Subject: Palletizing robot for our packing halls

We run the packing halls of several screw and bolt factories. Lifting cases by hand is injuring people, so we want a floor-standing palletizing robot arm with its own case gripper. We need 200 a year.

The cases measure 340 x 450 mm and are 285 mm high. They weigh up to 90 kg. Their tops are only taped, and they stand on a flat conveyor, so they must be held by the sides and kept level. Gaps in a row may not exceed 20 mm. We also own other tools: the wrist must take 140 kg including the tool, on an ISO 9409-1-160-6-M10 flange.

The pick-up point is 2,550 mm from the robot's centre, on a conveyor 700 mm high. Pallet decks are 150 mm high and stacks reach 1,500 mm. Cases go down anywhere from 1,800 to 2,350 mm from the centre, over an arc of 270 degrees. We need 450 full cases an hour, with a quarter turn each way.

The fixed base must stay within 1,200 mm square, and the machine under 1,600 kg for our upper floors. The control cabinet can stand by the fence. We supply three-phase 200 V, and air at 5 bar through G1/4. The halls are dry, with card dust.

If power or air fails, neither arm nor case may drop. If the control fails at full speed, the machine must catch itself at the ends of its travel.

Our own fitters maintain these machines and we pay for every repair. They must be able to change a motor without re-teaching the pallet patterns, and to grease the drives without dismantling them.

We assume you have the usual machine builder's shop for machining, fabrication, painting and assembly, with outside suppliers of forgings, mouldings, castings, extrusions, gears, heat treatment and electronics.

# The design

**1. The loads that size the arm**

The flange carries 140 kg, or 1,375 N. That leaves 90 kg for the case and 50 kg for the gripper. The worst static case is the arm stretched out. The worst moving case is a swing at full reach, where the payload alone has 140 x 2.84² = 1,130 kg m² about the swivel. With the arm I estimate 2,000.

**2. Keep the case level without a motor**

A gantry needs posts outside the 1,200 mm base. A serial arm with a drive at the elbow adds about 60 kg there, which asks 60 x 9.81 x 1.15 x sin 70° = 640 Nm more of the shoulder.

I choose a parallel linkage. Both arm drives sit at the shoulder. One turns the lower arm; the other turns a crank, whose push rod moves the forearm. Two levelling rods and a plate at the elbow keep the wrist level. Only the small wrist-turn motor rides at the end.

**3. Lengths from the pallet**

The shoulder stands 1,460 mm high and 350 mm ahead of the swivel axis. The lower arm is 1,150 mm, the forearm 1,420 mm and the wrist offset 150 mm. With the elbow angle limited to 131 degrees, the best reach is 350 + 1,150 sin 62.7° + 1,420 cos 21.7° + 150 = 2,840 mm, at about conveyor height.

**4. A counterweight that helps both arm axes**

At 70 degrees forward, the payload and an estimated 125 kg of forearm, wrist and levelling parts load the shoulder with 265 x 9.81 x 1.15 x sin 70° = 2,810 Nm. The drive is rated at 15.9 Nm x 201 x 0.85 = 2,717 Nm, before the lower arm's own weight is counted.

- A weight fixed to the crank would relieve only the crank. I hang it on a tail of the push rod, which follows the crank and tilts with the lower arm.
- Four plates of 32 kg return 129 x 9.81 x 0.58 = 730 Nm. With all links counted, an estimated 2,420 Nm remains at the shoulder and 1,880 Nm at the crank.
- Balancing the rest would take some 425 kg more and break the 1,600 kg limit.

**5. Two shoulder drives facing each other**

Both use the same 5 kW servo and 201:1 cycloidal reducer, so the operator stocks one spare of each. The reducer is rated at 3,136 Nm, above the motor's 2,717. The crank's 120 degrees/s needs 4,020 rpm of the motor's 4,500.

A stub on the crank runs in a bearing in the lower arm's foot, so both reducers carry the arm. The turret's 15 mm sides are closed to a box under the shoulder by front, tie and roof, so that both sides share the swing loads.

**6. Swivel round a hollow centre**

A third 5 kW servo drives a 27:114 gear pair and a hollow 35.61:1 reducer: 2,032 Nm rated, 6,096 peak. The harness rises through the middle. It has at least 1.2 m free between clamps, so 150 degrees of swivel twists it by 125 degrees a metre; the cable bears 180.

**7. Links and pivots**

- The lower arm is a hollow ductile-iron casting, because hub, bearing seat, fork and buffer pocket come in one piece.
- The forearm is a welded box of 6 mm S355. At the first cable slot its back has 252 mm² left. The drive's peak of 7,840 Nm at the elbow leaves 7,840 x 1.05 / 1.42 = 5,800 Nm there. If back and belly alone carried it, the stress would be 5,800 Nm / 0.1435 m / 252 mm² = 160 MPa, under half of yield.
- Tapered rollers, preloaded through shims, carry the elbow, the wrist and both ends of the push rod.
- The upper levelling rod, 30 x 30 x 4, buckles at about 44 kN over 1,420 mm. I estimate 11 kN at full swivel speed.

**8. One blade stands still**

Two opening jaws need room on both sides of a case. Here a fixed blade, 12 mm plate and 4 mm pad, goes down beside the last case, and one jaw opens 50 mm toward the free side.

Two 63 mm cylinders grip with 2,916 N at 5 bar. At full reach and 135 degrees/s, 90 kg pulls with 883 N down and 1,420 N outward. The friction needed is 1,670 / (2 x 2,916) = 0.29; rubber on card gives 0.5 or more. A friction grip should be twofold, so with a case the controller keeps the swivel to 100 degrees/s, where 0.20 is enough; a quarter turn peaks at 82. The shafts bend under the grip, so their ball bushes are self-aligning.

The wrist turns by a 1 kW servo and an 81:1 reducer, 220 Nm rated. Hose and lead wind in a flat cassette over the gripper.

**9. Catching the arm**

Each motor has a brake. On the shoulder it holds 24 x 201 = 4,820 Nm against 2,420. The gripper's valve keeps its position without current, and a check valve traps the air.

Polyurethane blocks stand at the ends of travel of swivel, lower arm and crank. At 6 J/cm³ a swivel block takes 6.1 kJ against an estimated 5.6; an arm block takes 1.55 kJ against an estimated 1.2 from lower arm or crank.

**Making, at 200 a year**

- Pedestal, turret, forearm and rods: cut plate, tube and turned bosses, welded. Seats are faced or bored afterwards, because welding moves them.
- Deck, swivel table, housings, adapters, lower arm, crank and elbow plate: sand-cast ductile iron, with draft and 3 mm of stock. Wrist bracket: sand-cast A356.
- Shafts, pins and sleeves of the main pivots: turned 42CrMo4, hardened and ground. Swivel gears: hobbed and case-hardened.
- Wrist housing and the gripper's plates and bars: cut or milled 6061. Cassette and cable liners: acetal.
- Bought: servos, reducers, bearings, seals, buffers, cylinders, valve, sensors, connectors, warning plates, zero pins. Reducer dimensions must be matched to the supplier's drawings.

**Assembly and service**

1. Anchor the pedestal; fit deck, cable tube, swivel reducer, centre gear and table.
2. Bolt on the turret and lower in the swivel motor.
3. Fit the far drive with the lower arm, then the crank in the arm's foot, then the near drive.
4. Pin in forearm and push rod with its weights; add wrist, levelling rods and gripper.
5. Pull in the harness, grease, set the zeros and test the brakes.

A pin through two reamed holes restores each axis' zero after a motor change. On swivel and wrist it is 10 mm thick. On crank and lower arm it also bears the arm while the motor is off with its brake. The crank's 1,880 Nm press on it with 1,880 / 0.193 = 9,740 N, across a gap of 39 mm. That would bend a 10 mm pin with 1,930 MPa; one of 20 mm bears 9,740 x 39 / 2 / 785 = 242 MPa. The lower arm's gap is 20 mm, so its pin bears less. The pins are of hardened steel and come with the machine. Grease enters on a reducer's output side and leaves on its motor side. The encoder battery has its own box, so it is changed with the cabinet on.

**Check against the brief**

- Pick-up at 2,550 mm: met, 2,840.
- Stacking from 1,800 to 2,350 mm: met. Bottom layer 1,580 to 2,590; carried over a full stack, from 1,590.
- Arc of 270 degrees: met, 300.
- 140 kg at the flange: static torque within rating, by estimate. The swivel bearings' tilting capacity is to be confirmed.
- 90 kg cases held by the sides and kept level: level by the linkage; friction 0.20, to be tested on dusty card.
- Gap of 20 mm: not shown yet. The blade takes 16; the other 4 must cover its clearance, bulging card and the arm's error, to be tested under load. If they don't, the blade must be thinner. The gripper's end aprons overhang the next row by 6 mm and clear its case tops by only 7 mm; for tops that bulge more, they must be cut shorter.
- 450 cases an hour: to be tested. A quarter turn at 2,600 Nm takes 2 x √(1.57 x 2,000 / 2,600) = 2.2 s. Two in 8 s average 1,930 Nm (rms), under the rated 2,032 by only 5% on an estimated inertia, though the way back is empty. The arm drives' average has still to be worked out.
- Base within 1,200 mm: met, about 1,030 centred on the swivel axis.
- Under 1,600 kg: met. The design figure is 1,300; adding up the links gives about 1,435, so the first machine is weighed.
- 200 V, 5 bar and G1/4: met. Tool flange: met. It is turned to the standard's 200 mm; any smaller, it would fit only tools that centre in its 100 mm recess, not those that centre on the outside. The gripper's valve clears it by 2 mm.
- Card dust: reducers, pivots and ball bushes are sealed. How soon it chokes the hatch's vents for the swivel motor is to be tested.
- No drop on failure: arm met by calculation; the trapped air is to be leak-tested.
- Runaway, once the drives are cut: the swivel's blocks have under a tenth to spare, so the arm's inertia is still to be confirmed. Switches apart from the control must do this cutting. They are missed on every axis but the swivel, and also where the two arm axes limit each other; how early they must trip, the swivel's too, has to be worked out. The swivel's blocks suit 135 degrees/s; at the motor's 4,500 rpm it would make 180 and bring 10 kJ, so its servo drive must hold that limit too. A block stops it with 5,600 / 0.05 = 112 kN on average, which lug, stop and arm aren't yet shown to bear. At 0.39 m from the axis, that pulls the case with 5.6 kN where the pads hold 2.9, so the motor must brake first or the fence catch the case. At 110 degrees/s the lower arm would bring its forward block an estimated 1.5 kJ, hardly less than the 1.55 that it takes. Over the block's 40 mm of squeeze, 178 mm from the axis, the arm's weight makes 2,420 x 0.04 / 0.178 = 540 J of that. So the servo drive itself holds the lower arm to 90 degrees/s, which leaves 0.54 + 0.96 x (90 / 110)² = 1.18 kJ. Missed where the two arm axes limit each other: the round buffers there take 0.85 kJ, not a full-speed run. Larger ones must be worked out for both axes running at once, with a bigger pocket in the lower arm. Missed at the wrist turn too, which has no end stop: a runaway there can tear hose and lead. A buffered stop that still allows its 440 degrees has to be worked out. After a hard hit, change the buffer and inspect reducer and push rod.
- Motor change and greasing: provided for; re-zeroing to be tested. A shoulder or crank motor takes its brake with it, so the axis is first pinned at its zero; a warning plate beside the motor's screws says so. If a motor seizes where the pin can't go in, a hoist or prop must hold the arm instead.

The weak spot is the weld between the turret's far side and its box. I estimate a stress range of up to 80 MPa. A fillet weld bears about 70 for 2 million cycles, which 450 cases an hour reach in 4,440 hours. So it needs thicker plate or a better joint with ground toes, and its life worked out before release. The first machine is strain-gauged there.

**What this arm still lacks**

The model that follows doesn't yet have the larger buffers between the two arm axes, the wrist's end stop, the switches on arm and wrist and a lasting joint at the turret's far side. All of them hold up its release.

design.py (build123d, millimetres) builds the pieces and their assembly, and ends with product, the parts list, where each made piece names the folder of its shop programs. Its other words: bodies: what moves as one, the first standing still; joins: how the copies of a body hold; joints: a tree, each at 0 in the pose drawn; loops: pins that close a linkage; couples: gears, screws, belts and cables; cables: drawn only; order: each copy with the way it comes from, and how far; show: about six seconds of the product at work; stands: false if it is held, hung or bolted down; mounted: what a wall, door or bench holds; yearly: how many are made in a year; spec: the ratings, loads, sizes and flows of such a product; drives: what moves each axis; tools: tool points with their payload; unit: two parts of one bought reducer or screw. Part 1 of 5:

FILE: design.py
"""Four-axis palletizing robot with a parallel linkage, a counterweighted push rod and a side-clamp case gripper.

Links are drawn in their own XY plane, with Z along their pivots toward the near side.
A turned piece is a list of (radius, z) or (radius, z, chamfer); a plate is a list of (x, y) or (x, y, corner radius).
"""

import functools
import math
from bisect import bisect
from itertools import accumulate
from typing import NamedTuple

from build123d import *


UP, DOWN = (0, 0, 1), (0, 0, -1)
STANDING = (Align.CENTER, Align.CENTER, Align.MIN)
PITCH = {3: 0.5, 4: 0.7, 5: 0.8, 6: 1, 8: 1.25, 10: 1.5, 12: 1.75, 16: 2}  # ISO 261 coarse
CLEARANCE = {3: 3.4, 4: 4.5, 5: 5.5, 6: 6.6, 8: 9, 10: 11, 12: 13.5, 16: 17.5}  # ISO 273 medium
HEAD = {3: 5.5, 4: 7, 5: 8.5, 6: 10, 8: 13, 10: 16, 12: 18, 16: 24}  # ISO 4762
COUNTERBORE = {8: 14, 10: 17, 12: 20, 16: 26}
COUNTERSINK = {8: 18, 10: 22.5, 12: 27}  # for ISO 10642


class Holes(NamedTuple):
    """Like holes. kind: "plain", "tap" (drawn at the major diameter) or "ream"; at: their mouths."""

    kind: str
    d: float
    at: list
    depth: float
    along: tuple = DOWN
    blind: bool = False
    sink: tuple = None  # counterbore: diameter, depth
    cone: float = 0  # countersink diameter
    pitch: float = 0  # of a fine thread


class Reducer(NamedTuple):
    """A two-stage cycloidal reducer, with z from its output face."""

    ratio: float
    torque: float  # rated, N m
    length: float
    carrier_d: float
    bore: float
    case_d: float
    case_from: float
    flange_d: float
    flange: tuple  # from, to
    case_bolt: int
    case_bolts: list
    tapped: bool
    pin_circle: float
    pin_d: float
    discs: tuple  # from, to
    crank_r: float
    crank_d: float
    planet_d: float
    planets: tuple  # from, to
    posts: tuple  # inner radius, outer radius, half angle
    bolt: int
    bolts: list
    bolt_seat: float
    seal: float  # bore of the O-ring in the output face


class Servo(NamedTuple):
    """An AC servo on a 130 flange, with z from its mounting face: where frame, brake and encoder end."""

    frame: float
    brake: float
    encoder: float
    shaft_d: float
    shaft: float
    key: tuple  # width, reach from the axis
    end_screw: int
    seal: tuple  # on its shaft: bore, outside, width


class Socket(NamedTuple):
    """A flange socket to MIL-DTL-5015."""

    shell_d: float
    flange: float
    screws: list
    screw: int
    pins: list
    pin_d: float


def polar(radius, angle, about=(0, 0)):
    return about[0] + radius * math.cos(math.radians(angle)), about[1] + radius * math.sin(math.radians(angle))


def above(point, on, angle):
    """How far a point lies to the left of the line that leaves another at this angle."""
    across = polar(1, angle + 90)
    return (point[0] - on[0]) * across[0] + (point[1] - on[1]) * across[1]


def circle_of(radius, count, first=0):
    return [polar(radius, first + 360 * k / count) for k in range(count)]


def on_posts(radius, *offsets):
    return [polar(radius, post + side * a) for post in (60, 180, 300) for a in offsets for side in ((-1, 1) if a else (1,))]


def grid(xs, ys):
    return [(x, y) for x in xs for y in ys]


def level(points, z):
    return [(x, y, z) for x, y in points]


def both(*values):
    return [s * v for v in values for s in (-1, 1)]


def grease_port(mouth, along, depth, blind=False):
    """A passage, and the thread of its plug."""
    return [Holes("plain", GREASE_BORE, [mouth], depth, along, blind), Holes("tap", 10, [mouth], PLUG_L + 2, along, True, pitch=PLUG_PITCH)]


def tube_profile(bore, outside, z0, z1, edge=0.5):
    return [(r, z, edge) if edge else (r, z) for r, z in ((bore / 2, z0), (outside / 2, z0), (outside / 2, z1), (bore / 2, z1))]


# ---- Skeleton: points are (x, z) in the plane of the arm
SHOULDER = (-350, 1460)
ARM, CRANK, FOREARM, WRIST_OFFSET = 1150, 370, 1420, 150
TAIL_BEND = 7
FRONT_LEVER, REAR_LEVER = (-270, 142), (310, 130)  # arms of the two levelling parallelograms
LEAN, DROOP, HAND_TURN = 7, 15, -23
ARM_ANGLE, CRANK_ANGLE = 90 - LEAN, DROOP - TAIL_BEND
ELBOW = polar(ARM, ARM_ANGLE, SHOULDER)
CRANK_PIN = polar(CRANK, CRANK_ANGLE, SHOULDER)
WRIST = polar(FOREARM, 180 + DROOP, ELBOW)
ANCHOR_PIN = (SHOULDER[0] + REAR_LEVER[0], SHOULDER[1] + REAR_LEVER[1])
HORN_PIN = (WRIST[0] + FRONT_LEVER[0], WRIST[1] + FRONT_LEVER[1])

# ---- Allowances
PLAY = 0.04  # off the diameter of a shaft or spigot that slides into its seat
WIDE_PLAY, DECK_PLAY = 0.1, 0.15  # the same on a large pilot that centres no gear, and on the deck's
PRESS = 0.08  # on the diameter of a spigot that is pressed in
TIGHT, SNUG, DOWEL_TIGHT = 0.06, 0.02, 0.03  # interference of a roller bearing's cup (P7), of a ball bearing (M7, k5) and of a pressed dowel
GAP = 0.05  # between the fixed and the moving part of a bought unit
STOCK, DRAFT, CAST_FILLET = 3, 1.5, 5  # castings
FACED = 2  # milled off the seats of pedestal and turret once they are welded
ZERO_PIN = 10  # a pin of this size, pushed through two reamed holes across a joint, sets that axis' zero
LOCK_PIN = 20  # the same at lower arm and crank, where it also bears the arm while a motor is off with its brake. All these pins are loose tools, and aren't drawn
CLAMP_HOLE = 8  # for the screws that hold a large piece on the machine table
CORD, GLAND_DEPTH, GLAND_WIDTH = 3, 2.4, 3.6  # O-rings

# ---- Bought drives
# Reducers of the RV-320C, RV-320E and RV-40E classes: lengths, flanges and bolt circles are estimates, to be matched to their maker's drawings
SWIVEL_GEAR = Reducer(ratio=35.61, torque=3136, length=86, carrier_d=340, bore=140, case_d=400, case_from=12, flange_d=450, flange=(41, 71), case_bolt=12,
                      case_bolts=[polar(212, a) for a in range(-150, 151, 30)], tapped=True, pin_circle=368, pin_d=8, discs=(24, 58), crank_r=125, crank_d=30,
                      planet_d=85, planets=(72, 84), posts=(102, 152, 26), bolt=16, bolts=on_posts(128, 0, 16), bolt_seat=68, seal=312)
ARM_GEAR = Reducer(ratio=201, torque=3136, length=108, carrier_d=230, bore=52, case_d=284, case_from=14, flange_d=330, flange=(60, 85), case_bolt=12,
                   case_bolts=circle_of(154, 16, 11.25), tapped=False, pin_circle=260, pin_d=7, discs=(40, 82), crank_r=52, crank_d=24,
                   planet_d=80, planets=(9, 21), posts=(76, 108, 36), bolt=12, bolts=on_posts(92, 9, 27), bolt_seat=95, seal=208)
WRIST_GEAR = Reducer(ratio=81, torque=412, length=66, carrier_d=132, bore=36, case_d=160, case_from=8, flange_d=194, flange=(30, 48), case_bolt=8,
                     case_bolts=circle_of(89, 8), tapped=True, pin_circle=146, pin_d=5, discs=(26, 50), crank_r=31, crank_d=14,
                     planet_d=44, planets=(7, 15), posts=(38, 60, 26), bolt=10, bolts=on_posts(48, 14), bolt_seat=55, seal=116)
LOBES, ECCENTRIC = 39, 1.3
BIG_SERVO = Servo(frame=190, brake=240, encoder=295, shaft_d=28, shaft=50, key=(8, 17), end_screw=8, seal=(32, 47, 6))
FLAT_SERVO = Servo(frame=85, brake=113, encoder=145, shaft_d=19, shaft=35, key=(6, 12), end_screw=6, seal=(23, 40, 6))
BIG_TORQUE, FLAT_TORQUE, EFFICIENCY = 15.9, 3.2, 0.85  # N m
SERVO_OVERLOAD, REDUCER_OVERLOAD = 3, 2.5
PLUG_PITCH, PLUG_L, GREASE_BORE = 1, 8, 6  # DIN 906 M10 x 1 plugs. New grease goes in on a reducer's output side, and drives the old out on its motor side
SERVO_SIZE, SERVO_FLANGE, SERVO_PILOT, SERVO_SPIGOT, SERVO_COLLAR = 130, 12, 110, 6, 10  # 130 frame: pilot 110, four M8 on a circle of 145
SERVO_BOLTS = circle_of(72.5, 4, 45)
POWER_PLUG, ENCODER_PLUG, ENCODER_D = (40, 45), (20, 30), 100  # diameter, length

# ---- Buffers, of polyurethane that takes 6 J a cubic centimetre when it is squeezed by half
# With the rated load at full speed and reach, with its rotor and unbraked, the swivel brings 5.6 kJ, the lower arm 1.2 with its weight, and the crank 1.2
SWIVEL_BUFFER, ARM_BUFFER = (140, 75, 100), (70, 50, 80)  # blocks at the ends of these axes, for 6.1 and 1.55 kJ: length, width, height
BUFFER_POCKET, BUFFER_FOOT = 20, 12  # a block's screw lies deep, under its squeezed height
BUFFER, BUFFER_STUD = (60, 50, 10), 12  # round ones, where the arm's two axes limit each other: diameter, height, length of the stud; the thread of all
BUFFER_THREAD, STOP_T = 20, 50  # depth of its hole; thickness of the turret's stops

# ---- Harness; the conduit is NW23
CONDUIT_D, POWER_D, SIGNAL_D, WRIST_POWER_D, HOSE_D, AIR_D, WIRE_D = 28, 17, 7, 9, 8, 6, 4
LOOP_R, POWER_LEVEL = 100, 622  # bend of a hanging loop; height at which the cables cross the turret's floor
SWIVEL_LOOP, SWIVEL_LOOP_R = (230, 255), 90  # reach and height of the loop in the drum, and its bends
TWIN_CLAMP, TWIN_WAY, TWIN_COVER = (53, 30, 27), 14.5, 3  # DIN 3015-3, for a motor's cable and its encoder's
CONDUIT_CLAMP, CONDUIT_CLAMP_SCREWS, CONDUIT_CLAMP_SINK = (59, 30, 42), grid(both(20), [0]), 10  # DIN 3015-1

# ---- Pedestal
FOOT, FOOT_T, FOOT_CORNER, FOOT_OPENING = 800, 30, 70, 600
FOOT_HOLES = [Holes("plain", 24, level(grid(both(360), both(270)) + grid(both(270), both(360)), FOOT_T), FOOT_T)]  # M20 anchors
FOOT_BAR_X, FOOT_BAR_W, FOOT_BAR_BLEND = -150, 40, 10  # a bar left across the opening carries the harness' fixed clamps
FOOT_TWINS_Y, FOOT_CONDUIT_Y = (-28, -85, 29), 88  # swivel, crank, shoulder
FOOT_BAR_HOLES = [Holes("tap", 8, level(grid([FOOT_BAR_X], FOOT_TWINS_Y), FOOT_T), 16, blind=True),
                  Holes("tap", 6, [(FOOT_BAR_X, FOOT_CONDUIT_Y + x, FOOT_T) for x, _ in CONDUIT_CLAMP_SCREWS], 16, blind=True)]
DRUM_D, DRUM_T, DRUM_H = 650, 10, 352
DRUM_WINDOW = (18, 60, 235)  # half angle, from, to; behind the junction box
RING_Z, RING_D, RING_T, RING_SEAT, DECK_SPIGOT = FOOT_T + DRUM_H, 664, 30, 500, 440
RING_FACE = RING_Z + RING_T
RING_TOP = RING_FACE - FACED  # the deck's seat
STOP_ANGLE, STOP_AT, STOP_BAR = 69, 420, (150, 120)  # swivel stop, behind the drum: its place, depth and height
LUG_ANGLE, LUG_W, LUG_H, LUG_FROM, LUG_TO = STOP_ANGLE - 180, 120, 80, 258, 460  # the turret's lug passes through the skirt, and meets a buffer at 151.5 degrees
STOP_SKEW, STOP_OFFSET = 24, LUG_W / 2 + 0.75 * SWIVEL_BUFFER[2]  # the stop's faces lie parallel to the lug's when that has squeezed a buffer by a quarter
STOP_R, STOP_BUFFER_Z = LUG_TO - SWIVEL_BUFFER[0] / 2, (STOP_BAR[1] - SWIVEL_BUFFER[1]) / 2  # a buffer's place along the lug, and over the block's middle
EAR = [(250, -185), (400, -165, 40), (515, -95, 20), (515, 95, 20), (400, 165, 40), (250, 185)]  # carries the stop and the overtravel switches
EAR_RIB_T, EAR_RIB_ANGLES, EAR_RIB_FOOT, EAR_RIB_REACH, SEAM_CLIP = 15, both(9), 380, 505, 12  # two ribs take the stop's moment down to the foot
SWITCH_D, SWITCH_R, SWITCH_TRIP = 12, 380, 150.5  # the lug's edge reaches an overtravel switch at this angle
SWITCH_L, SWITCH_RANGE, SWITCH_GAP = 93, 4, 2.5  # its length, its rated sensing distance, and the gap to which it is set under the lug
DRUM_HOLE_Z, LOCK_NUT_T = 240, 4
SWITCH_ANGLES = [STOP_ANGLE + a for a in both(180 - SWITCH_TRIP - math.degrees(math.asin(LUG_W / 2 / SWITCH_R)))]
GREASE_ANGLE, UNION_D, UNION_HEX, UNION_L, FITTING_L = 125, 14, (17, 8), 22, 20  # a tube brings the swivel's grease from a union in the drum to the deck
EARTH_Z, EARTH_LUG = 268, (16, 1)  # the earth lug's reach and thickness
EARTH_WASHER, EARTH_WASHER_TEETH = (6.4, 11, 0.7), 12  # DIN 6798 A, between the lug and a spot that is masked from the paint
SMALL_GROMMET_HOLE, SMALL_GROMMET_BORE = 14, 10
DECK_BOLTS, SWIVEL_ZERO = circle_of(234, 18, 10), (0, -275)
DRUM_HOLES = [*[Holes(kind, d, [(*polar(DRUM_D / 2, a), DRUM_HOLE_Z)], DRUM_T + 1, (*polar(-1, a), 0), pitch=pitch)
                for kind, d, pitch, angles in (("plain", SMALL_GROMMET_HOLE, 0, SWITCH_ANGLES), ("tap", UNION_D, 1, [GREASE_ANGLE])) for a in angles],
              Holes("tap", 6, [(-DRUM_D / 2, 0, EARTH_Z)], DRUM_T + 1, (1, 0, 0))]
SWITCHES = [polar(SWITCH_R, a) for a in SWITCH_ANGLES]
RING_HOLES = [Holes("tap", 10, level(DECK_BOLTS, RING_T - FACED), RING_T - FACED), Holes("tap", SWITCH_D, level(SWITCHES, RING_T), RING_T, pitch=1),
              Holes("ream", ZERO_PIN, [(*SWIVEL_ZERO, RING_T)], RING_T)]
RING_CLAMP_HOLES = Holes("plain", CLAMP_HOLE, level(circle_of(285, 4, 45), RING_T), RING_T)
STOP_HALF = (STOP_AT * math.sin(math.radians(STOP_SKEW)) - STOP_OFFSET) / math.cos(math.radians(STOP_SKEW))
STOP_HOLES = [Holes("tap", BUFFER_STUD, [(*polar(STOP_OFFSET, s * (STOP_SKEW - 90), polar(STOP_R, s * STOP_SKEW, (-STOP_AT, 0))), STOP_BUFFER_Z)], BUFFER_THREAD,
                    (*polar(1, s * (STOP_SKEW - 90)), 0), True) for s in (-1, 1)]

# ---- Junction box, on the -x side of the drum
BOX_X, BOX_W, BOX_Z, BOX_H, BOX_T, BOX_BEND = -455, 250, 70, 270, 4, 4
BOX_ROOT = -math.sqrt((DRUM_D / 2) ** 2 - (BOX_W / 2 - BOX_T) ** 2)
BOX_PATH = [(BOX_ROOT, BOX_W / 2), (BOX_X, BOX_W / 2), (BOX_X, -BOX_W / 2), (BOX_ROOT, -BOX_W / 2)]
BOX_WINDOW, LID = (196, 220), (226, 256, 4)
LID_SCREWS = grid(both(106), (-120, 0, 120))
# No plug fits another's socket: the shells differ, and the motors' inserts are turned to the positions N, W and X
MOTOR_SOCKET = Socket(shell_d=50.8, flange=57.2, screws=grid(both(22.2), both(22.2)), screw=4, pins=circle_of(11, 4), pin_d=5.7)  # 32-17
WRIST_SOCKET = Socket(shell_d=44.5, flange=50.8, screws=grid(both(19.85), both(19.85)), screw=3, pins=circle_of(13, 13) + circle_of(6.5, 7), pin_d=1.6)  # 28-16
SIGNAL_SOCKET = Socket(shell_d=38.1, flange=44.5, screws=grid(both(17.45), both(17.45)), screw=3, pins=circle_of(11.5, 14) + circle_of(6.5, 9) + [(0, 0)], pin_d=1.6)  # 24-28
MOTOR_SOCKETS_AT, MOTOR_INSERTS, WRIST_SOCKET_AT, SIGNAL_SOCKET_AT = [(0, -32), (68, -82), (-68, -82)], (0, 45, 110), (-68, 18), (68, 18)  # swivel, crank, shoulder
SOCKETS = [*[(MOTOR_SOCKET, p) for p in MOTOR_SOCKETS_AT], (WRIST_SOCKET, WRIST_SOCKET_AT), (SIGNAL_SOCKET, SIGNAL_SOCKET_AT)]
SOCKET_FLANGE_T, SOCKET_BACK = 3, 20
INLET_AT, INLET_D, INLET_HEX, INLET_L, INLET_PORT = (0, -100), 16, (22, 16), 22, (13.16, 12, 1.337)  # the air's bulkhead union; its port is G1/4: diameter, depth, pitch
LID_EARTH_AT = (-80, 85)
BOX_WALL, BOX_LID_T, BOARD_T, BOARD_Z = 3, 6, 1.6, 10  # die-cast boxes and the boards in them
# The cell has a box of its own on the junction box's far side, so that it is changed with the cabinet on and no live part is bared
BATTERY_BOX, BATTERY_BOX_AT, BATTERY_BOARD = (160, 100, 45), (-380, -15), (110, 60)
BATTERY_BOX_SCREWS, BATTERY_LID_SCREWS, BATTERY_LEAD_X = grid(both(30), [0]), grid(both(74), both(44)), 66
BATTERY_BOARD_HOLES = grid(both(50), both(25))
CELL_AT, CELL_PEGS, CELL_PEG_D = (-38, -12), [(2.75, 6), (49.25, -6)], 2.65  # Keystone 2460 holder for one AA cell
BOX_HOLES = [Holes("tap", 4, [(BOX_X, y, z) for y, z in LID_SCREWS], BOX_T, (1, 0, 0)),
             *[Holes(kind, d, [(BATTERY_BOX_AT[0], BOX_W / 2, BATTERY_BOX_AT[1] + x) for x, _ in places], BOX_T, (0, -1, 0))
               for kind, d, places in (("tap", 5, BATTERY_BOX_SCREWS), ("plain", SMALL_GROMMET_HOLE, [(BATTERY_LEAD_X, 0)]))]]
LID_SOCKET_SCREWS = {d: [(x + u, y + v) for socket, (x, y) in SOCKETS if socket.screw == d for u, v in socket.screws] for d in (4, 3)}
LID_HOLES = [*[Holes("tap", d, level(places, LID[2]), LID[2]) for d, places in LID_SOCKET_SCREWS.items()], Holes("tap", 6, [(*LID_EARTH_AT, LID[2])], LID[2])]

# ---- Swivel drive
DECK_D, DECK_FLANGE, DECK_SEAT, DECK_BOTTOM, DECK_DISH = 492, 18, -16, -56, 410
SWIVEL_Z = RING_TOP + DECK_SEAT
SUMP_D, SUMP_DEPTH, SUMP_PORT = 228, 4, polar(90, GREASE_ANGLE)  # leads the grease under the carrier, to its bore and its crankshafts
DECK_SUMP = DECK_SEAT - SUMP_DEPTH
TUBE_D, TUBE_BORE, TUBE_FLANGE, TUBE_FLANGE_T, TUBE_TOP = 90, 80, 130, 8, 161
TUBE_SCREWS = circle_of(56, 4, 45)
DECK_PROFILE = [(TUBE_D / 2, DECK_BOTTOM, 1), ((DECK_SPIGOT - DECK_PLAY) / 2, DECK_BOTTOM, 1), ((DECK_SPIGOT - DECK_PLAY) / 2, 0), (DECK_D / 2, 0, 1), (DECK_D / 2, DECK_FLANGE, 1),
                (DECK_DISH / 2, DECK_FLANGE, 1), (DECK_DISH / 2, DECK_SEAT + 6), (SWIVEL_GEAR.carrier_d / 2, DECK_SEAT + 6, 1), (SWIVEL_GEAR.carrier_d / 2, DECK_SEAT),
                (SUMP_D / 2, DECK_SEAT), (SUMP_D / 2, DECK_SUMP), (TUBE_D / 2 + GLAND_WIDTH, DECK_SUMP), (TUBE_D / 2 + GLAND_WIDTH, DECK_SUMP - GLAND_DEPTH), (TUBE_D / 2, DECK_SUMP - GLAND_DEPTH)]
# Two like liners keep the harness off the cable tube, and end in bell mouths: one stands with the deck, the other turns with the table
LINER_BORE, LINER_SLEEVE, LINER_FLANGE, LINER_SINK, BELL_R = 72, (78, 97), (156, 20), (10, 6), 18
LINER_SCREWS = circle_of(68, 4, 45)
LINER_PROFILE = [(LINER_BORE / 2, -LINER_SLEEVE[1], 1), (LINER_SLEEVE[0] / 2, -LINER_SLEEVE[1], 1), (LINER_SLEEVE[0] / 2, 0), (LINER_FLANGE[0] / 2, 0, 0.5),
                 (LINER_FLANGE[0] / 2, LINER_FLANGE[1], 1), (LINER_BORE / 2, LINER_FLANGE[1])]
LINER_HOLES = [Holes("plain", CLEARANCE[5], level(LINER_SCREWS, LINER_FLANGE[1]), LINER_FLANGE[1], sink=LINER_SINK)]
DECK_HOLES = [Holes("plain", CLEARANCE[10], level(DECK_BOLTS, DECK_FLANGE), DECK_FLANGE), Holes("tap", 16, level(SWIVEL_GEAR.bolts, DECK_SEAT), 25, blind=True),
              Holes("tap", 6, level(TUBE_SCREWS, DECK_SUMP), 15, blind=True), Holes("tap", 5, level(LINER_SCREWS, DECK_BOTTOM), 13, UP, True),
              *grease_port((*SUMP_PORT, DECK_BOTTOM), UP, DECK_SUMP - DECK_BOTTOM)]
TUBE_PROFILE = [(TUBE_BORE / 2, -16, 2), ((TUBE_D - PLAY) / 2, -16, 1), ((TUBE_D - PLAY) / 2, 0), (TUBE_FLANGE / 2, 0, 0.5), (TUBE_FLANGE / 2, TUBE_FLANGE_T, 0.5),
                (TUBE_D / 2, TUBE_FLANGE_T), (TUBE_D / 2, TUBE_TOP, 1), (TUBE_BORE / 2, TUBE_TOP, 2)]
TUBE_HOLES = [Holes("plain", CLEARANCE[6], level(TUBE_SCREWS, TUBE_FLANGE_T), TUBE_FLANGE_T)]
MODULE, GEAR_TEETH, PINION_TEETH, BACKLASH = 2.5, 114, 27, 0.12
GEAR_CENTRES = MODULE * (GEAR_TEETH + PINION_TEETH) / 2
GEAR_SEAT, GEAR_W, GEAR_HUB, GEAR_BORE = 98, 22, 26, 110
GEAR_SCREWS = circle_of(70, 6, 30)
GEAR_PROFILE = [(GEAR_BORE / 2, 0, 0.5), (MODULE * (GEAR_TEETH + 2) / 2, 0), (MODULE * (GEAR_TEETH + 2) / 2, GEAR_W), (60, GEAR_W), (60, GEAR_HUB), (GEAR_BORE / 2, GEAR_HUB, 0.5)]
GEAR_HOLES = [Holes("plain", CLEARANCE[8], level(GEAR_SCREWS, GEAR_W), GEAR_W, cone=COUNTERSINK[8])]
PINION_DRAW = 1  # the pinion is so much longer than its shaft, so that the end screw clamps it on the collar
PINION_W, PINION_L, PINION_HUB_D, KEYWAY_OVER = 27, BIG_SERVO.shaft - SERVO_COLLAR + PINION_DRAW, 48, 0.3
PINION_PROFILE = [(BIG_SERVO.shaft_d / 2, 0, 0.5), (MODULE * (PINION_TEETH + 2) / 2, 0), (MODULE * (PINION_TEETH + 2) / 2, PINION_W), (PINION_HUB_D / 2, PINION_W),
                  (PINION_HUB_D / 2, PINION_L, 1), (BIG_SERVO.shaft_d / 2, PINION_L, 0.5)]
PINION_WASHER_T = 6
PINION_WASHER_PROFILE = [(0, 0), (18, 0, 0.5), (18, PINION_WASHER_T, 0.5), (0, PINION_WASHER_T)]
PINION_WASHER_HOLES = [Holes("plain", CLEARANCE[8], [(0, 0, PINION_WASHER_T)], PINION_WASHER_T, cone=COUNTERSINK[8])]
GEAR_BEARING, TUBE_SEAL = (GEAR_BORE, 140, 16), (TUBE_D, 115, 12)  # 6822, pressed on the input gear; the table slides over it
TABLE_Z, TABLE_D, TABLE_H, TABLE_ROOF, TABLE_ROOM, TABLE_BOSS, TABLE_SINK = SWIVEL_Z + SWIVEL_GEAR.flange[1], 490, 75, 53, 392, 170, 17
TABLE_TOP, PINION_POCKET, PINION_FLOOR = TABLE_Z + TABLE_H, 84, 20
TABLE_PROFILE = [(SWIVEL_GEAR.case_d / 2, 0, 0.5), (TABLE_D / 2, 0, 1), (TABLE_D / 2, TABLE_H, 1), (TABLE_BOSS / 2, TABLE_H), (TABLE_BOSS / 2, TABLE_H + TUBE_SEAL[2], 1),
                 (TUBE_SEAL[1] / 2, TABLE_H + TUBE_SEAL[2], 1), (TUBE_SEAL[1] / 2, TABLE_H), (50, TABLE_H), (50, TABLE_H - 3), (65, TABLE_H - 3), (65, TABLE_ROOF + GEAR_BEARING[2]),
                 ((GEAR_BEARING[1] + SNUG) / 2, TABLE_ROOF + GEAR_BEARING[2]), ((GEAR_BEARING[1] + SNUG) / 2, TABLE_ROOF, 1), (TABLE_ROOM / 2, TABLE_ROOF), (TABLE_ROOM / 2, 18), (SWIVEL_GEAR.case_d / 2, 18)]
FLOOR_BOLTS = [polar(230, a) for a in both(22.5, 67.5, 82.5, 97.5, 112.5, 157.5)]
FLOOR_DOWELS = [polar(228, a) for a in both(10)]
TABLE_PLUGS = [polar(150, a) for a in both(40)]  # grease out
TABLE_HOLES = [Holes("plain", CLEARANCE[12], level(SWIVEL_GEAR.case_bolts, TABLE_H), TABLE_H, sink=(COUNTERBORE[12], TABLE_SINK)),
               Holes("tap", 16, level(FLOOR_BOLTS, TABLE_H), 30, blind=True), Holes("ream", 12 - DOWEL_TIGHT, level(FLOOR_DOWELS, TABLE_H), 18, blind=True),
               Holes("tap", 8, [(x - GEAR_CENTRES, y, TABLE_H) for x, y in SERVO_BOLTS], 15, blind=True), Holes("tap", 5, level(LINER_SCREWS, TABLE_H + TUBE_SEAL[2]), 13, blind=True),
               Holes("tap", 10, level(TABLE_PLUGS, TABLE_H), TABLE_H - TABLE_ROOF, pitch=PLUG_PITCH)]

# ---- Turret: a weldment, whose sides are drawn in (x, z)
FLOOR_D, FLOOR_T, FLOOR_FRONT, FLOOR_SEAT, SKIRT_T, SKIRT_H = 600, 20, -305, TABLE_D + 2, 6, 75
FLOOR_Z = TABLE_TOP - FACED
FLOOR_TOP = FLOOR_Z + FLOOR_T
SWITCH_ABOVE = FLOOR_Z - LUG_H - SWITCH_GAP - RING_FACE
SWITCH_BELOW = SWITCH_L - SWITCH_ABOVE
FLOOR_TAB = [(250, -130), (390, -LUG_W / 2, 100), (LUG_TO, -LUG_W / 2), (LUG_TO, LUG_W / 2), (390, LUG_W / 2, 100), (250, 130)]  # over the lug
SKIRT_GAP = math.degrees(math.asin(LUG_W / (FLOOR_D - 2 * SKIRT_T)))  # half the angle that is left open for the lug
TURRET_HALF, SIDE_T, SIDE_TOP, SIDE_FRONT = 175, 15, 1290, -555  # the half width is that over the faced seats
TURRET_ROOM = TURRET_HALF + FACED - SIDE_T
SIDE_REAR = [(228, FLOOR_TOP), (228, 690, 20), (160, 770, 40), (70, 1110, 40), (20, SIDE_TOP, 20)]
SIDE_NOSE = [(SIDE_FRONT, SIDE_TOP, 5), (SIDE_FRONT, 608, 15), (FLOOR_FRONT, FLOOR_Z), (FLOOR_FRONT, FLOOR_TOP)]
SEAT_Z, SEAT_CORNER, NEAR_SEAT_TO, FAR_SEAT_TO = 1104, 25, -138, 110  # the seats under the housings; the far one runs on under the anchor plate
FLOOR_HOLES = [Holes("plain", CLEARANCE[16], level(FLOOR_BOLTS, FACED), FLOOR_T - FACED, UP), Holes("ream", 12, level(FLOOR_DOWELS, FACED), FLOOR_T - FACED, UP),
               Holes("ream", ZERO_PIN, [(*SWIVEL_ZERO, 0)], FLOOR_T, UP)]
FLOOR_CLAMP_HOLES = Holes("plain", CLAMP_HOLE, level(grid(both(255), both(105)), FLOOR_T), FLOOR_T)
WALL_T, WALL_BEND, FRONT_X, LEDGE_Z = 8, 10, SIDE_FRONT + 6, 1245
LEDGE_X = FRONT_X + 66
FRONT_PATH = [(LEDGE_X, LEDGE_Z), (FRONT_X, LEDGE_Z), (FRONT_X, 614), (FLOOR_FRONT - 2.2, FLOOR_Z + 6)]
HATCH_Z, HATCH, COVER = 890, (200, 380), (260, 440, 2)  # service hatch in the front
COVER_SCREWS = grid(both(116), (-206, 0, 206))
FRONT_HOLES = [Holes("tap", 6, [(FRONT_X, HATCH_Z + v, u) for u, v in COVER_SCREWS], WALL_T, (1, 0, 0))]
TIE_T, TIE_BEND, TIE_CORNER, TIE_TILT, TIE_FACE, TIE_LEG = 10, 16, (-297, 1102), 20, 130, 65  # cross tie, whose buffer meets the push rod's tail as the arm leans back
TIE_FOOT = polar(TIE_FACE, TIE_TILT - 90, TIE_CORNER)
TIE_RISE, TIE_VENT = 4, (-430, 50)  # its top rises to the front by this angle; place and diameter of the opening in it
TIE_END = FRONT_X + WALL_T + TIE_T * math.sin(math.radians(TIE_RISE))
TIE_PATH = [polar(TIE_LEG, TIE_TILT + 180, TIE_FOOT), TIE_FOOT, TIE_CORNER, polar((TIE_CORNER[0] - TIE_END) / math.cos(math.radians(TIE_RISE)), 180 - TIE_RISE, TIE_CORNER)]
TIE_HOLES = [Holes("tap", BUFFER_STUD, [(*polar(TIE_FACE / 2, TIE_TILT - 90, TIE_CORNER), 0)], TIE_T, (*polar(-1, TIE_TILT), 0))]
# The roof closes front and tie to a box between the shoulder housings, which shares the far one's moment between both sides, in their planes
ROOF_TILT, ROOF_L = 10, 166  # it falls from the front's ledge, under the lower arm's foot, and bends down square onto the tie
ROOF_EDGE = (LEDGE_X + WALL_T * math.tan(math.radians(ROOF_TILT)), LEDGE_Z)
ROOF_CORNER = polar(ROOF_L, -ROOF_TILT, ROOF_EDGE)
ROOF_PATH = [polar(above(ROOF_CORNER, TIE_CORNER, -TIE_RISE), -90 - TIE_RISE, ROOF_CORNER), ROOF_CORNER, ROOF_EDGE]
RIB_R, RIB_HALF, RIB_ROOT, RIB_TOP, RIB_STOP = 178, 19, 75, 158, 226  # a rib on the hub of lower arm and crank each meets a buffer when it points this way
ARM_RIB, CRANK_RIB = RIB_STOP - 90 - 72, RIB_STOP + TAIL_BEND - 81  # so at a lean of 72 degrees forward, and at a droop of 81
ARM_STOP, ARM_STOP_MITRE = (60, 70, 60), 270 - RIB_STOP - ROOF_TILT  # the buffers' blocks on the roof: length behind the buffer, height, width
ARM_STOP_AT = polar(RIB_HALF + ARM_BUFFER[2], RIB_STOP + 90, polar(RIB_R, RIB_STOP, SHOULDER))
ARM_STOP_LOW = -above(ARM_STOP_AT, ROOF_EDGE, -ROOF_TILT)
ARM_STOP_HOLES = [Holes("tap", BUFFER_STUD, [(0, 0, 0)], BUFFER_THREAD, (*polar(1, -ARM_STOP_MITRE), 0), True)]
BUFFER_NOTCH = [(-378, SIDE_TOP), (-411, 1256, 5), (-470, 1256, 10), (-470, SIDE_TOP, 5)]  # in both sides, where those buffers bulge
HEEL, HEEL_STOP = (45, 78), -15.5 - TAIL_BEND  # a heel under the crank's pin, from and to; it meets a buffer with the forearm 15.5 degrees up
CRANK_STOP, CRANK_BUFFER_Y = (90, 70), 135  # that buffer's block on the near side
CRANK_STOP_AT = polar(CRANK, HEEL_STOP, (SHOULDER[0] - 10, SHOULDER[1] - HEEL[1] - ARM_BUFFER[2]))
CRANK_STOP_HOLES = [Holes("tap", BUFFER_STUD, [(0, 0, CRANK_BUFFER_Y - TURRET_ROOM + STOP_T)], BUFFER_THREAD, (1, 0, 0), True)]
WEIGHT_BUFFERS = [(40, 646), (220, 594)]  # they keep the counterweight off the floor, the cable tube and the harness
WEIGHT_STOP = [(97, FLOOR_TOP), (252, FLOOR_TOP), (252, WEIGHT_BUFFERS[1][1]), (188, WEIGHT_BUFFERS[1][1]), (180, 585, 8), (125, 585, 20),
               (72, WEIGHT_BUFFERS[0][1]), (8, WEIGHT_BUFFERS[0][1]), (8, 612, 5), (42, 612, 20)]
WEIGHT_STOP_HOLES = [Holes("tap", BUFFER_STUD, [(*p, STOP_T / 2) for p in WEIGHT_BUFFERS], BUFFER_THREAD, (0, -1, 0), True)]
GROMMET_HOLE, GROMMET_BORE = 50, 40
NEAR_GROMMET, FAR_GROMMET = (-100, 1215), (-350, 1050)
CLAMP_BORE, CLAMP_T, CLAMP_W, CLAMP_SCREW_AT = 29, 4, 20, 26  # half saddles, which open to take the finished harness
NEAR_CLAMPS, FAR_CLAMPS = [(NEAR_GROMMET[0], 890), (NEAR_GROMMET[0], 970)], [(-14, 900), (-14, 1070), (FAR_GROMMET[0], 860)]
SIDE_TWIN, CRANK_TWIN, SIDE_CONDUIT = (-230, POWER_LEVEL + TWIN_WAY), (-70, 730), (FAR_CLAMPS[0][0], 770)  # clamps that grip the harness where its twist ends

# ---- Shoulder housings and motor adapters
HOUSING_R, HOUSING_DROP, HOUSING_T, HOUSING_BOSS_R, HOUSING_RELIEF, HOUSING_PAD = 212, 350, 28, 176, 3, -170
HOUSING_PARTING = 15
ZERO_R = 193  # level with the axis; the crank's hole comes behind it at a droop of 7, and that in the lower arm's rib at 26 degrees forward
OUTPUT_Y = 155  # output faces of both arm reducers
HOUSING_H = OUTPUT_Y + ARM_GEAR.flange[0] - TURRET_HALF
HOUSING_BOLTS = grid(both(155), (-200, -258, -316)) + grid(both(50), (-258, -316))
HOUSING_DOWELS, SPOT_DEPTH = grid(both(102), [-287]), 2
HOUSING_CLAMP_HOLES = Holes("plain", CLAMP_HOLE, level(grid(both(180), [-110]) + [(0, 192)], HOUSING_T), HOUSING_T)
HOUSING_HOLES = [Holes("tap", 12, level(ARM_GEAR.case_bolts, HOUSING_H), HOUSING_H), Holes("plain", CLEARANCE[12], level(HOUSING_BOLTS, HOUSING_T), HOUSING_T, sink=(24, SPOT_DEPTH)),
                 Holes("ream", 12, level(HOUSING_DOWELS, HOUSING_T), HOUSING_T), Holes("ream", LOCK_PIN, [(ZERO_R, 0, HOUSING_T)], HOUSING_T)]
ADAPTER_RIM, ADAPTER_H, ADAPTER_SEAT, ADAPTER_BOSS = 34, 52, 25, 190
ADAPTER_Y = OUTPUT_Y + ARM_GEAR.flange[1]
ADAPTER_PROFILE = [(ARM_GEAR.case_d / 2, 0, 0.5), (167, 0, 1), (167, ADAPTER_RIM, 2), (130, ADAPTER_RIM), (ADAPTER_BOSS / 2, ADAPTER_H), (SERVO_PILOT / 2, ADAPTER_H, 0.5),
                   (SERVO_PILOT / 2, 30, 0.5), (100, 30), (110, ADAPTER_SEAT), (ARM_GEAR.case_d / 2, ADAPTER_SEAT)]
ADAPTER_PLUGS = grid([0], both(82))  # grease out
WARNING_PLATE, WARNING_AT = (22, 60, 1), (78, 0)  # beside the motor's screws
ADAPTER_HOLES = [Holes("plain", CLEARANCE[12], level(ARM_GEAR.case_bolts, ADAPTER_RIM), ADAPTER_RIM), Holes("tap", 8, level(SERVO_BOLTS, ADAPTER_H), 15, blind=True),
                 Holes("tap", 10, level(ADAPTER_PLUGS, ADAPTER_H), 22, pitch=PLUG_PITCH)]

# ---- Passive pivots; bearings and seals are (bore, outside, width)
ELBOW_BEARING, ELBOW_SEAL, ELBOW_SPAN = (65, 100, 23), (80, 100, 10), 45  # 32013; span: middle to a bearing's outer face
PIVOT_BEARING, PIVOT_SEAL, PIVOT_SPAN = (50, 80, 20), (60, 80, 8), 32  # 32010
BALL_BEARING, EYE_BEARING = (65, 100, 18), (25, 52, 23)  # 6013, BS2-2205-2RS
FORK_HALF, CHEEK_HALF, CRANK_FACE = 108, 86, 143
PRELOAD_GAP = 0.5  # a pin ends so far short of its cap; at the tapered rollers a shim fills it, picked in steps of 0.05 to set the preload
PLATE_BEARINGS_AT, SPACER_W = 112, 8
ELBOW_END = PLATE_BEARINGS_AT + 2 * BALL_BEARING[2] + SPACER_W
CAP_T, CAP_D, END_CAP_D, ELBOW_CAP_D = 8, 112, 58, 76
PIVOT_END, CRANK_PIN_END = CHEEK_HALF - CAP_T, 45  # an end cap lies flush in its cheek, so that the upper rod passes over the wrist's
PIN_SCREWS, KEEPER_SCREWS = grid(both(14), [0]), grid([0], both(43))
ELBOW_SCREWS, ELBOW_KEEPER_SCREWS = circle_of(19, 3), grid([-120], both(35))


def pin_profile(bearing, seal, near, span, far):
    """A headed pin from z = near to z = -far; the head is the near seal's track and the near bearing's shoulder."""
    head, journal, tip = (seal[0] - PLAY) / 2, bearing[0] / 2, PRELOAD_GAP - far
    return [(0, tip), (journal, tip, 1), (journal, span), (head, span, 1), (head, near, 0.5), (0, near)]


def pin_holes(size, places, near, far):
    return [Holes("tap", size, level(places, near), 2 * size + 2, blind=True), Holes("tap", size, level(places, PRELOAD_GAP - far), 2 * size + 2, UP, True)]


def boss_profile(outside, half, bearing, span):
    """A boss with a bearing seat from each end and a shoulder between them."""
    seat, floor, shoulder = (bearing[1] - TIGHT) / 2, span - bearing[2], bearing[1] / 2 - 5
    return [(seat, -half, 1), (outside / 2, -half, 1), (outside / 2, half, 1), (seat, half, 1), (seat, floor), (shoulder, floor), (shoulder, -floor), (seat, -floor)]


ELBOW_SHAFT_PROFILE, ELBOW_SHAFT_HOLES = pin_profile(ELBOW_BEARING, ELBOW_SEAL, FORK_HALF, ELBOW_SPAN, ELBOW_END), pin_holes(10, ELBOW_SCREWS, FORK_HALF, ELBOW_END)
PIVOT_PIN_PROFILE, PIVOT_PIN_HOLES = pin_profile(PIVOT_BEARING, PIVOT_SEAL, CHEEK_HALF, PIVOT_SPAN, PIVOT_END), pin_holes(8, PIN_SCREWS, CHEEK_HALF, PIVOT_END)
CRANK_PIN_PROFILE, CRANK_PIN_HOLES = pin_profile(PIVOT_BEARING, PIVOT_SEAL, CRANK_FACE, PIVOT_SPAN, CRANK_PIN_END), pin_holes(8, PIN_SCREWS, CRANK_FACE, CRANK_PIN_END)
ELBOW_SLEEVE_PROFILE = tube_profile(ELBOW_BEARING[0] + PLAY, ELBOW_SEAL[0] - PLAY, 0, PLATE_BEARINGS_AT - ELBOW_SPAN)
PIVOT_SLEEVE_PROFILE = tube_profile(PIVOT_BEARING[0] + PLAY, PIVOT_SEAL[0] - PLAY, 0, PIVOT_END - PIVOT_SPAN)
CRANK_SLEEVE_PROFILE = tube_profile(PIVOT_BEARING[0] + PLAY, PIVOT_SEAL[0] - PLAY, 0, CRANK_PIN_END - PIVOT_SPAN)
SPACER_PROFILE = tube_profile(BALL_BEARING[0] + PLAY, 75, 0, SPACER_W)
KEEPER_CAP_PROFILE, END_CAP_PROFILE, ELBOW_CAP_PROFILE = [[(0, 0), (d / 2, 0, 0.5), (d / 2, CAP_T, 2), (0, CAP_T)] for d in (CAP_D, END_CAP_D, ELBOW_CAP_D)]
KEEPER_CAP_HOLES = [Holes("plain", CLEARANCE[8], level(PIN_SCREWS + KEEPER_SCREWS, CAP_T), CAP_T, cone=COUNTERSINK[8])]
END_CAP_HOLES = [Holes("plain", CLEARANCE[8], level(PIN_SCREWS, CAP_T), CAP_T, cone=COUNTERSINK[8])]
ELBOW_CAP_HOLES = [Holes("plain", CLEARANCE[10], level(ELBOW_SCREWS, CAP_T), CAP_T, cone=COUNTERSINK[10])]
KEEPER_R, KEEPER_TAIL = 68, 155  # the long blue cap at the elbow
ELBOW_KEEPER_HOLES = [Holes("plain", CLEARANCE[10], level(ELBOW_SCREWS + ELBOW_KEEPER_SCREWS, CAP_T), CAP_T, cone=COUNTERSINK[10])]

# ---- Lower arm: x from the shoulder to the elbow, +y its front; rows are (x, rear, front, far, near, fullness, parting)
ARM_ROWS = [(x, rear, front, -half, half, 6, 0) for x, rear, front, half in
            [(-200, -162, 222, 97), (80, -162, 214, 97), (165, -158, 188, 96), (260, -138, 132, 94), (330, -120, 103, 92), (430, -108, 94, 90),
             (650, -100, 90, 90), (800, -96, 89, 97), (930, -93, 88, 103), (1236, -86, 86, 103)]]
ARM_ENDS, ARM_WALL = (200, 86), 10
HUB_R, HUB_PILOT, HUB_WALL, HUB_ROOM_R = 130, 6, 43, 108  # where a reducer's carrier is bolted on
# A bearing in the foot's near wall rides on a stub of the crank, so that both reducers and both sides of the turret carry the lower arm
FOOT_BEARING, FOOT_FLOAT = (60, 110, 34), 1  # BS2-2212-2RS, pressed on the stub; its outer ring is free to slide by so much
FOOT_FACE, FOOT_BOSS_R, FOOT_BOSS_END, FOOT_OPENING_D = 100, 66, 57, 98  # the opening bears the core
STUB_SHOULDER, STUB_SHOULDER_D = FOOT_FACE - 2, 76
STUB_END = STUB_SHOULDER - FOOT_BEARING[2]
POCKET_D, POCKET_FLOOR, POCKET_BOSS, POCKET_WALL = 76, -138, 50, 22  # its buffer meets the push rod at 34 and at 132 degrees between the arms
# Two ribs in the foot feed the bearing's boss from the buffer's, and that from the hub, as the casting freezes: thickness, and (y, z) at both ends of the crest
FEED_RIBS = [(20, (POCKET_FLOOR + POCKET_WALL - 2, 30), (0, FOOT_FACE)), (28, (POCKET_FLOOR + POCKET_WALL - 2, -20), (18 - HUB_ROOM_R, HUB_WALL - OUTPUT_Y - 2))]
FORK_GAP, FORK_FRONT, FORK_REAR, FORK_NECK = 62, 840, 945, 76  # half of the slot; where its floor meets front and rear
PRINT = 30  # core prints
ARM_CLAMP_HOLES = Holes("plain", CLAMP_HOLE, level([(420, 0), (700, 0)], 95), 190)
ARM_HOLES_FAR = [Holes("tap", 12, level(ARM_GEAR.bolts, -OUTPUT_Y), 29, UP, True), Holes("ream", LOCK_PIN, [(*polar(ZERO_R, ARM_RIB), -RIB_TOP)], 20, UP, True)]

POCKET_HOLES = [Holes("tap", BUFFER_STUD, [(0, POCKET_FLOOR, 0)], POCKET_WALL, (0, 1, 0))]
ARM_HOLES_NEAR = [Holes("tap", 10, [(ARM + x, y, FORK_HALF) for x, y in ELBOW_KEEPER_SCREWS], 22, blind=True)]
ARM_PORT_R, ARM_PORT_DEPTH = 75, 20  # grease in, through the hub to a planet's room
ARM_PORT = [Holes("plain", GREASE_BORE, [(ARM_PORT_R, 0, -OUTPUT_Y)], ARM_PORT_DEPTH + GREASE_BORE / 2, UP, True),
            *grease_port((HUB_R + 1, 0, ARM_PORT_DEPTH - OUTPUT_Y), (-1, 0, 0), HUB_R + 1 - ARM_PORT_R)]

# ---- Crank
CRANK_WEB, CRANK_HUB_R, CRANK_END_R, CRANK_BOSS_R, CRANK_BOSS_END = (107, 139), 141, 67, 58, 46
CRANK_DISH = (70, 20)  # radius and depth of the grease room
CRANK_PORT = grease_port((*polar(HUB_R + 1, 120), OUTPUT_Y - 7), (*polar(-1, 120), 0), HUB_R + 9 - CRANK_DISH[0])  # grease in, between the bolts
CRANK_FACE_D = 120
CRANK_CLAMP_HOLES = Holes("plain", CLAMP_HOLE, level([(165, -70), (165, 70), (270, 0)], CRANK_WEB[1]), CRANK_WEB[1] - CRANK_WEB[0])
CRANK_HOLES = [Holes("tap", 12, level(ARM_GEAR.bolts, OUTPUT_Y), 29, blind=True), Holes("tap", 8, [(CRANK + x, y, CRANK_FACE) for x, y in KEEPER_SCREWS], 18, blind=True),
               Holes("ream", LOCK_PIN, [(ZERO_R, 0, CRANK_WEB[1])], 20, blind=True)]

# ---- Push rod and counterweight: origin at the crank pin, +y up the rod, +x to the rear
ROD_SECTION, ROD_FROM, ROD_BOSS_D, ROD_BOSS_HALF = (110, 60, 5, 8), 170, 120, 42  # depth, width, wall, corner
ROD_TO, TAIL_T, WEIGHT_T = ARM - 27, 50, 40
ROD_BOSS_PROFILE = boss_profile(ROD_BOSS_D, ROD_BOSS_HALF, PIVOT_BEARING, PIVOT_SPAN)
TONGUE, BOSS_FIT = (88, 60, 47), 0.1  # the tail's tongue in the tube: width, length, milled thickness; play of its boss
WEIGHT_RELIEF = [(140, -619, 60), (310, -710, 60), (355, -755, 10), (415, -755, 10)]  # clears the swivel motor over the whole stroke of the tie's buffer
WEIGHT_EDGE = [*WEIGHT_RELIEF, (425, -640, 20), (425, -570, 20), (260, -378, 20)]
WEIGHT_OUTLINE = [(-20, -378, 15), (-20, -495, 20), *WEIGHT_EDGE]
TAIL_OUTLINE = [(TONGUE[0] / 2, ROD_FROM + TONGUE[1]), (-TONGUE[0] / 2, ROD_FROM + TONGUE[1]), (-TONGUE[0] / 2, ROD_FROM), (-55, ROD_FROM), (-72, 0, 200), (-55, -150, 200), (-55, -468, 40),
                *WEIGHT_EDGE, (118, -378, 15), (118, -90, 60), (82, 10, 150), (55, ROD_FROM), (TONGUE[0] / 2, ROD_FROM)]
WEIGHT_BOLTS = [(70, -460), (260, -470), (330, -680)]  # sunk flush, to pass the harness
TAIL_HOLES = [Holes("tap", 12, level(WEIGHT_BOLTS, TAIL_T), TAIL_T)]
WEIGHT_HOLES = [Holes("plain", CLEARANCE[12], level(WEIGHT_BOLTS, z), WEIGHT_T / 2, along, cone=COUNTERSINK[12]) for z, along in ((WEIGHT_T, DOWN), (0, UP))]

# ---- Forearm: origin at the elbow, the wrist on -x
BEAM_HALF, BEAM_T, BOSS_HALF, NOSE_R, TAIL_R = 52, 6, 57, 62, 66
BEAM_ROOM = BEAM_HALF - BEAM_T
TAIL = polar(CRANK, -TAIL_BEND)
BACK_PATH = [(340, 48), (0, 86), (-FOREARM, NOSE_R)]
BELLY_PATH = [(-FOREARM, -NOSE_R), (200, -74)]
ELBOW_BOSS_D, WRIST_BOSS_D, TAIL_RING_SPIGOT, WELD_GAP = 125, 110, 90, 0.4
ELBOW_BOSS_PROFILE = boss_profile(ELBOW_BOSS_D, BOSS_HALF, ELBOW_BEARING, ELBOW_SPAN)
WRIST_BOSS_PROFILE = boss_profile(WRIST_BOSS_D, BOSS_HALF, PIVOT_BEARING, PIVOT_SPAN)
TAIL_RING_PROFILE = [(PIVOT_SEAL[0] / 2, BEAM_ROOM, 1), (TAIL_RING_SPIGOT / 2, BEAM_ROOM, 0.5), (TAIL_RING_SPIGOT / 2, BEAM_HALF), (58, BEAM_HALF), (58, CHEEK_HALF, 1), (PIVOT_SEAL[0] / 2, CHEEK_HALF, 1)]
TAIL_RING_HOLES = [Holes("tap", 8, level(KEEPER_SCREWS, CHEEK_HALF), 18, blind=True)]
TAIL_WEB_X = 180
CONDUIT_Z, CONDUIT_SLOT, CONDUIT_IN, CONDUIT_OUT = -14, (110, 50), -400, -1240  # the slots pass the conduit's plug
RIDGE_T, RIDGE_Z, RIDGE_TOP, RIDGE_FROM, RIDGE_TO, RIDGE_EYE = 12, 16, 142, -450, 300, (-110, 112, 30)

# ---- Levelling linkage, on the far side
EYE_D, EYE_W, EYE_GAP, EYE_FLAT = 86, 30, 2, 34
LEVEL_TUBE = (30, 30, 4, 6)  # depth, width, wall, corner; the upper rod buckles at 44 kN
EYE_SPIGOT, EYE_SPIGOT_TOP, EYE_SPIGOT_CORNER = 21.6, 41, 3  # centres the tube and backs its seam, which is welded through
VENT_HOLES = [Holes("plain", 3, [(0, -LEVEL_TUBE[1] / 2, EYE_FLAT + 40)], LEVEL_TUBE[2], (0, 1, 0))]  # lets the air out in welding
ANCHOR_T, PLATE_LUG_T = 25, 21
UPPER_ROD_Y = CHEEK_HALF + EYE_GAP + EYE_W / 2
PLATE_NEAR = UPPER_ROD_Y + EYE_W / 2 + EYE_GAP
PLATE_FAR = PLATE_NEAR + PLATE_LUG_T
LOWER_ROD_Y = PLATE_FAR + EYE_GAP + EYE_W / 2
EYE_SEAT, CIRCLIP = 12.5, (55, 2, 2.15)  # middle to the shoulder; DIN 472 for a bore of 52: groove, thickness, groove width
CIRCLIP_Z = EYE_BEARING[2] - EYE_SEAT
EYE_BORE = EYE_BEARING[1] - SNUG
EYE_PROFILE = [(23, -EYE_W / 2, 0.5), (EYE_D / 2, -EYE_W / 2, 1), (EYE_D / 2, EYE_W / 2, 1), (EYE_BORE / 2, EYE_W / 2, 0.5), (EYE_BORE / 2, -EYE_SEAT), (23, -EYE_SEAT)]
ROD_PIN_COLLAR, ROD_PIN_SPIGOT = EYE_GAP + EYE_W / 2 - EYE_SEAT, (26, 6)
ROD_PIN_TOP = ROD_PIN_COLLAR + EYE_BEARING[2]
ROD_PIN_PROFILE = [(CLEARANCE[12] / 2, -ROD_PIN_SPIGOT[1] + 1), ((ROD_PIN_SPIGOT[0] - PLAY) / 2, -ROD_PIN_SPIGOT[1] + 1, 0.5), ((ROD_PIN_SPIGOT[0] - PLAY) / 2, 0), (20, 0, 0.3), (20, 3, 0.3), (15, 3), (15, ROD_PIN_COLLAR, 0.3),
                   (EYE_BEARING[0] / 2, ROD_PIN_COLLAR), (EYE_BEARING[0] / 2, ROD_PIN_TOP - PRELOAD_GAP, 0.5), (CLEARANCE[12] / 2, ROD_PIN_TOP - PRELOAD_GAP)]
ROD_WASHER = (13, 30, 6)
PLATE_WEB, PLATE_HUB_R, PLATE_LUG_R = (-PLATE_FAR + 3, -PLATE_NEAR - 3), 64, 26
PLATE_SHOULDER, PLATE_CLAMP = 92, (60, 115)  # between its two bearings; the conduit's clamp
PLATE_CLAMP_HOLES = Holes("plain", CLAMP_HOLE, level([(-140, 95), (170, 85)], PLATE_WEB[1]), PLATE_WEB[1] - PLATE_WEB[0])
PLATE_HOLES_NEAR = [Holes("tap", 12, [(*FRONT_LEVER, -PLATE_NEAR)], PLATE_LUG_T, sink=ROD_PIN_SPIGOT)]
PLATE_HOLES_FAR = [Holes("tap", 12, [(*REAR_LEVER, -PLATE_FAR)], PLATE_LUG_T, UP, sink=ROD_PIN_SPIGOT),
                   Holes("tap", 6, [(PLATE_CLAMP[0], PLATE_CLAMP[1] - CLAMP_SCREW_AT, PLATE_WEB[0])], PLATE_WEB[1] - PLATE_WEB[0], UP)]
ANCHOR_BOLTS, ANCHOR_DOWELS = grid((-60, 30), (-335, -395)), grid((-60, 30), [-365])  # the lower rod's anchor plate, from its pin
ANCHOR_OUTLINE = [(-85, -420, 10), (55, -420, 10), (55, -300, 100), (26, 27, 25), (-26, 27, 25), (-26, -45, 100), (-85, -300, 100)]
ANCHOR_HOLES = [Holes("plain", CLEARANCE[12], level(ANCHOR_BOLTS, ANCHOR_T), ANCHOR_T), Holes("ream", 12, level(ANCHOR_DOWELS, ANCHOR_T), ANCHOR_T),
                Holes("tap", 12, [(0, 0, ANCHOR_T)], ANCHOR_T, sink=ROD_PIN_SPIGOT)]
ROD_CLAMPS_AT, CONDUIT_BESIDE = (420, 820), 34  # along the lower rod


def seat_holes(about, bolts, dowels, z, along):
    """Threads and dowel holes in a faced seat of the turret's sides."""
    return [Holes(kind, d, [(about[0] + x, about[1] + y, z) for x, y in places], SIDE_T - FACED, along) for kind, d, places in (("tap", 12, bolts), ("ream", 12 - DOWEL_TIGHT, dowels))]


NEAR_SIDE_HOLES = [*seat_holes(SHOULDER, HOUSING_BOLTS, HOUSING_DOWELS, SIDE_T - FACED, DOWN), Holes("tap", 8, level([SIDE_TWIN, CRANK_TWIN], SIDE_T), SIDE_T),
                   Holes("tap", 6, [(x + CLAMP_SCREW_AT, y, SIDE_T) for x, y in NEAR_CLAMPS], SIDE_T)]
FAR_SIDE_HOLES = [*seat_holes(SHOULDER, HOUSING_BOLTS, HOUSING_DOWELS, FACED, UP), *seat_holes(ANCHOR_PIN, ANCHOR_BOLTS, ANCHOR_DOWELS, FACED, UP),
                  Holes("tap", 8, [(*SIDE_TWIN, 0)], SIDE_T, UP), Holes("tap", 6, [(SIDE_CONDUIT[0] + x, SIDE_CONDUIT[1], 0) for x, _ in CONDUIT_CLAMP_SCREWS], SIDE_T, UP),
                  Holes("tap", 6, [(x + CLAMP_SCREW_AT, y, 0) for x, y in FAR_CLAMPS], SIDE_T, UP)]

# ---- Wrist: origin at its pivot
CHEEK_R, CHEEK_GAP, CHEEK_WALL, BRACKET_DROP, BRACKET_FACE, BRIDGE = 62, 61, 83, 178, -52, (-10, -108)  # the bridge's rear face and top
HORN_BACK, HORN_TIP_FACE, PIVOT_PAD_R, FAR_PAD_R, BRACKET_PARTING = -101, -49, 49, 35, -72
CHEEK_FRONT = BRACKET_FACE - 2 * STOCK  # the draft takes half of it
CHEEK_OUTLINE = [(CHEEK_FRONT, -BRACKET_DROP, 6), (40, -BRACKET_DROP, 14), (CHEEK_R, CHEEK_R, CHEEK_R - 8), (CHEEK_FRONT, CHEEK_R, 40)]
# The far cheek and the horn are one web, 40 thick but for the relief in which the upper rod swings
HORN_OUTLINE = [(-60, -182, 8), (44, -182, 16), (66, 66, 54), (-70, 108, 150), (-205, 135, 60), (-262, 192, 28), (-335, 104, 16), (-262, 32, 20), (-125, 20, 70), (-60, -100, 60)]
HORN_RELIEF = [(-350, 92, 8), (-200, 92, 60), (-42, 27, 20), (-42, -42, 38), (80, -42, 8), (80, 220, 8), (-350, 220, 8)]
HORN_TIP = [(-210, 130, 10), (-262, 183, 22), (-324, 108, 10), (-240, 92, 20)]  # a pad behind the rod's pin
WRIST_BOLTS, WRIST_DOWELS = grid(both(45), (-134, -164)), grid(both(72), [-149])  # across, height
WRIST_WASHER, WRIST_SPOT, WRIST_DOWEL = (10.5, 20, 2), (22, 2), (10, 24)
DIAMOND_LAND, DIAMOND_ANGLE, DIAMOND_HEAD = 2.5, 60, 13  # a round dowel places the housing; a diamond pin, with its lands up and down, only keeps it from turning
MOTOR_SEAT, WRIST_HOUSING_H, WRIST_HOUSING_R, WRIST_HOUSING_W = -120, 60, 100, 164
WRIST_ZERO = (70, 82)  # through housing and hand plate, with the hand square
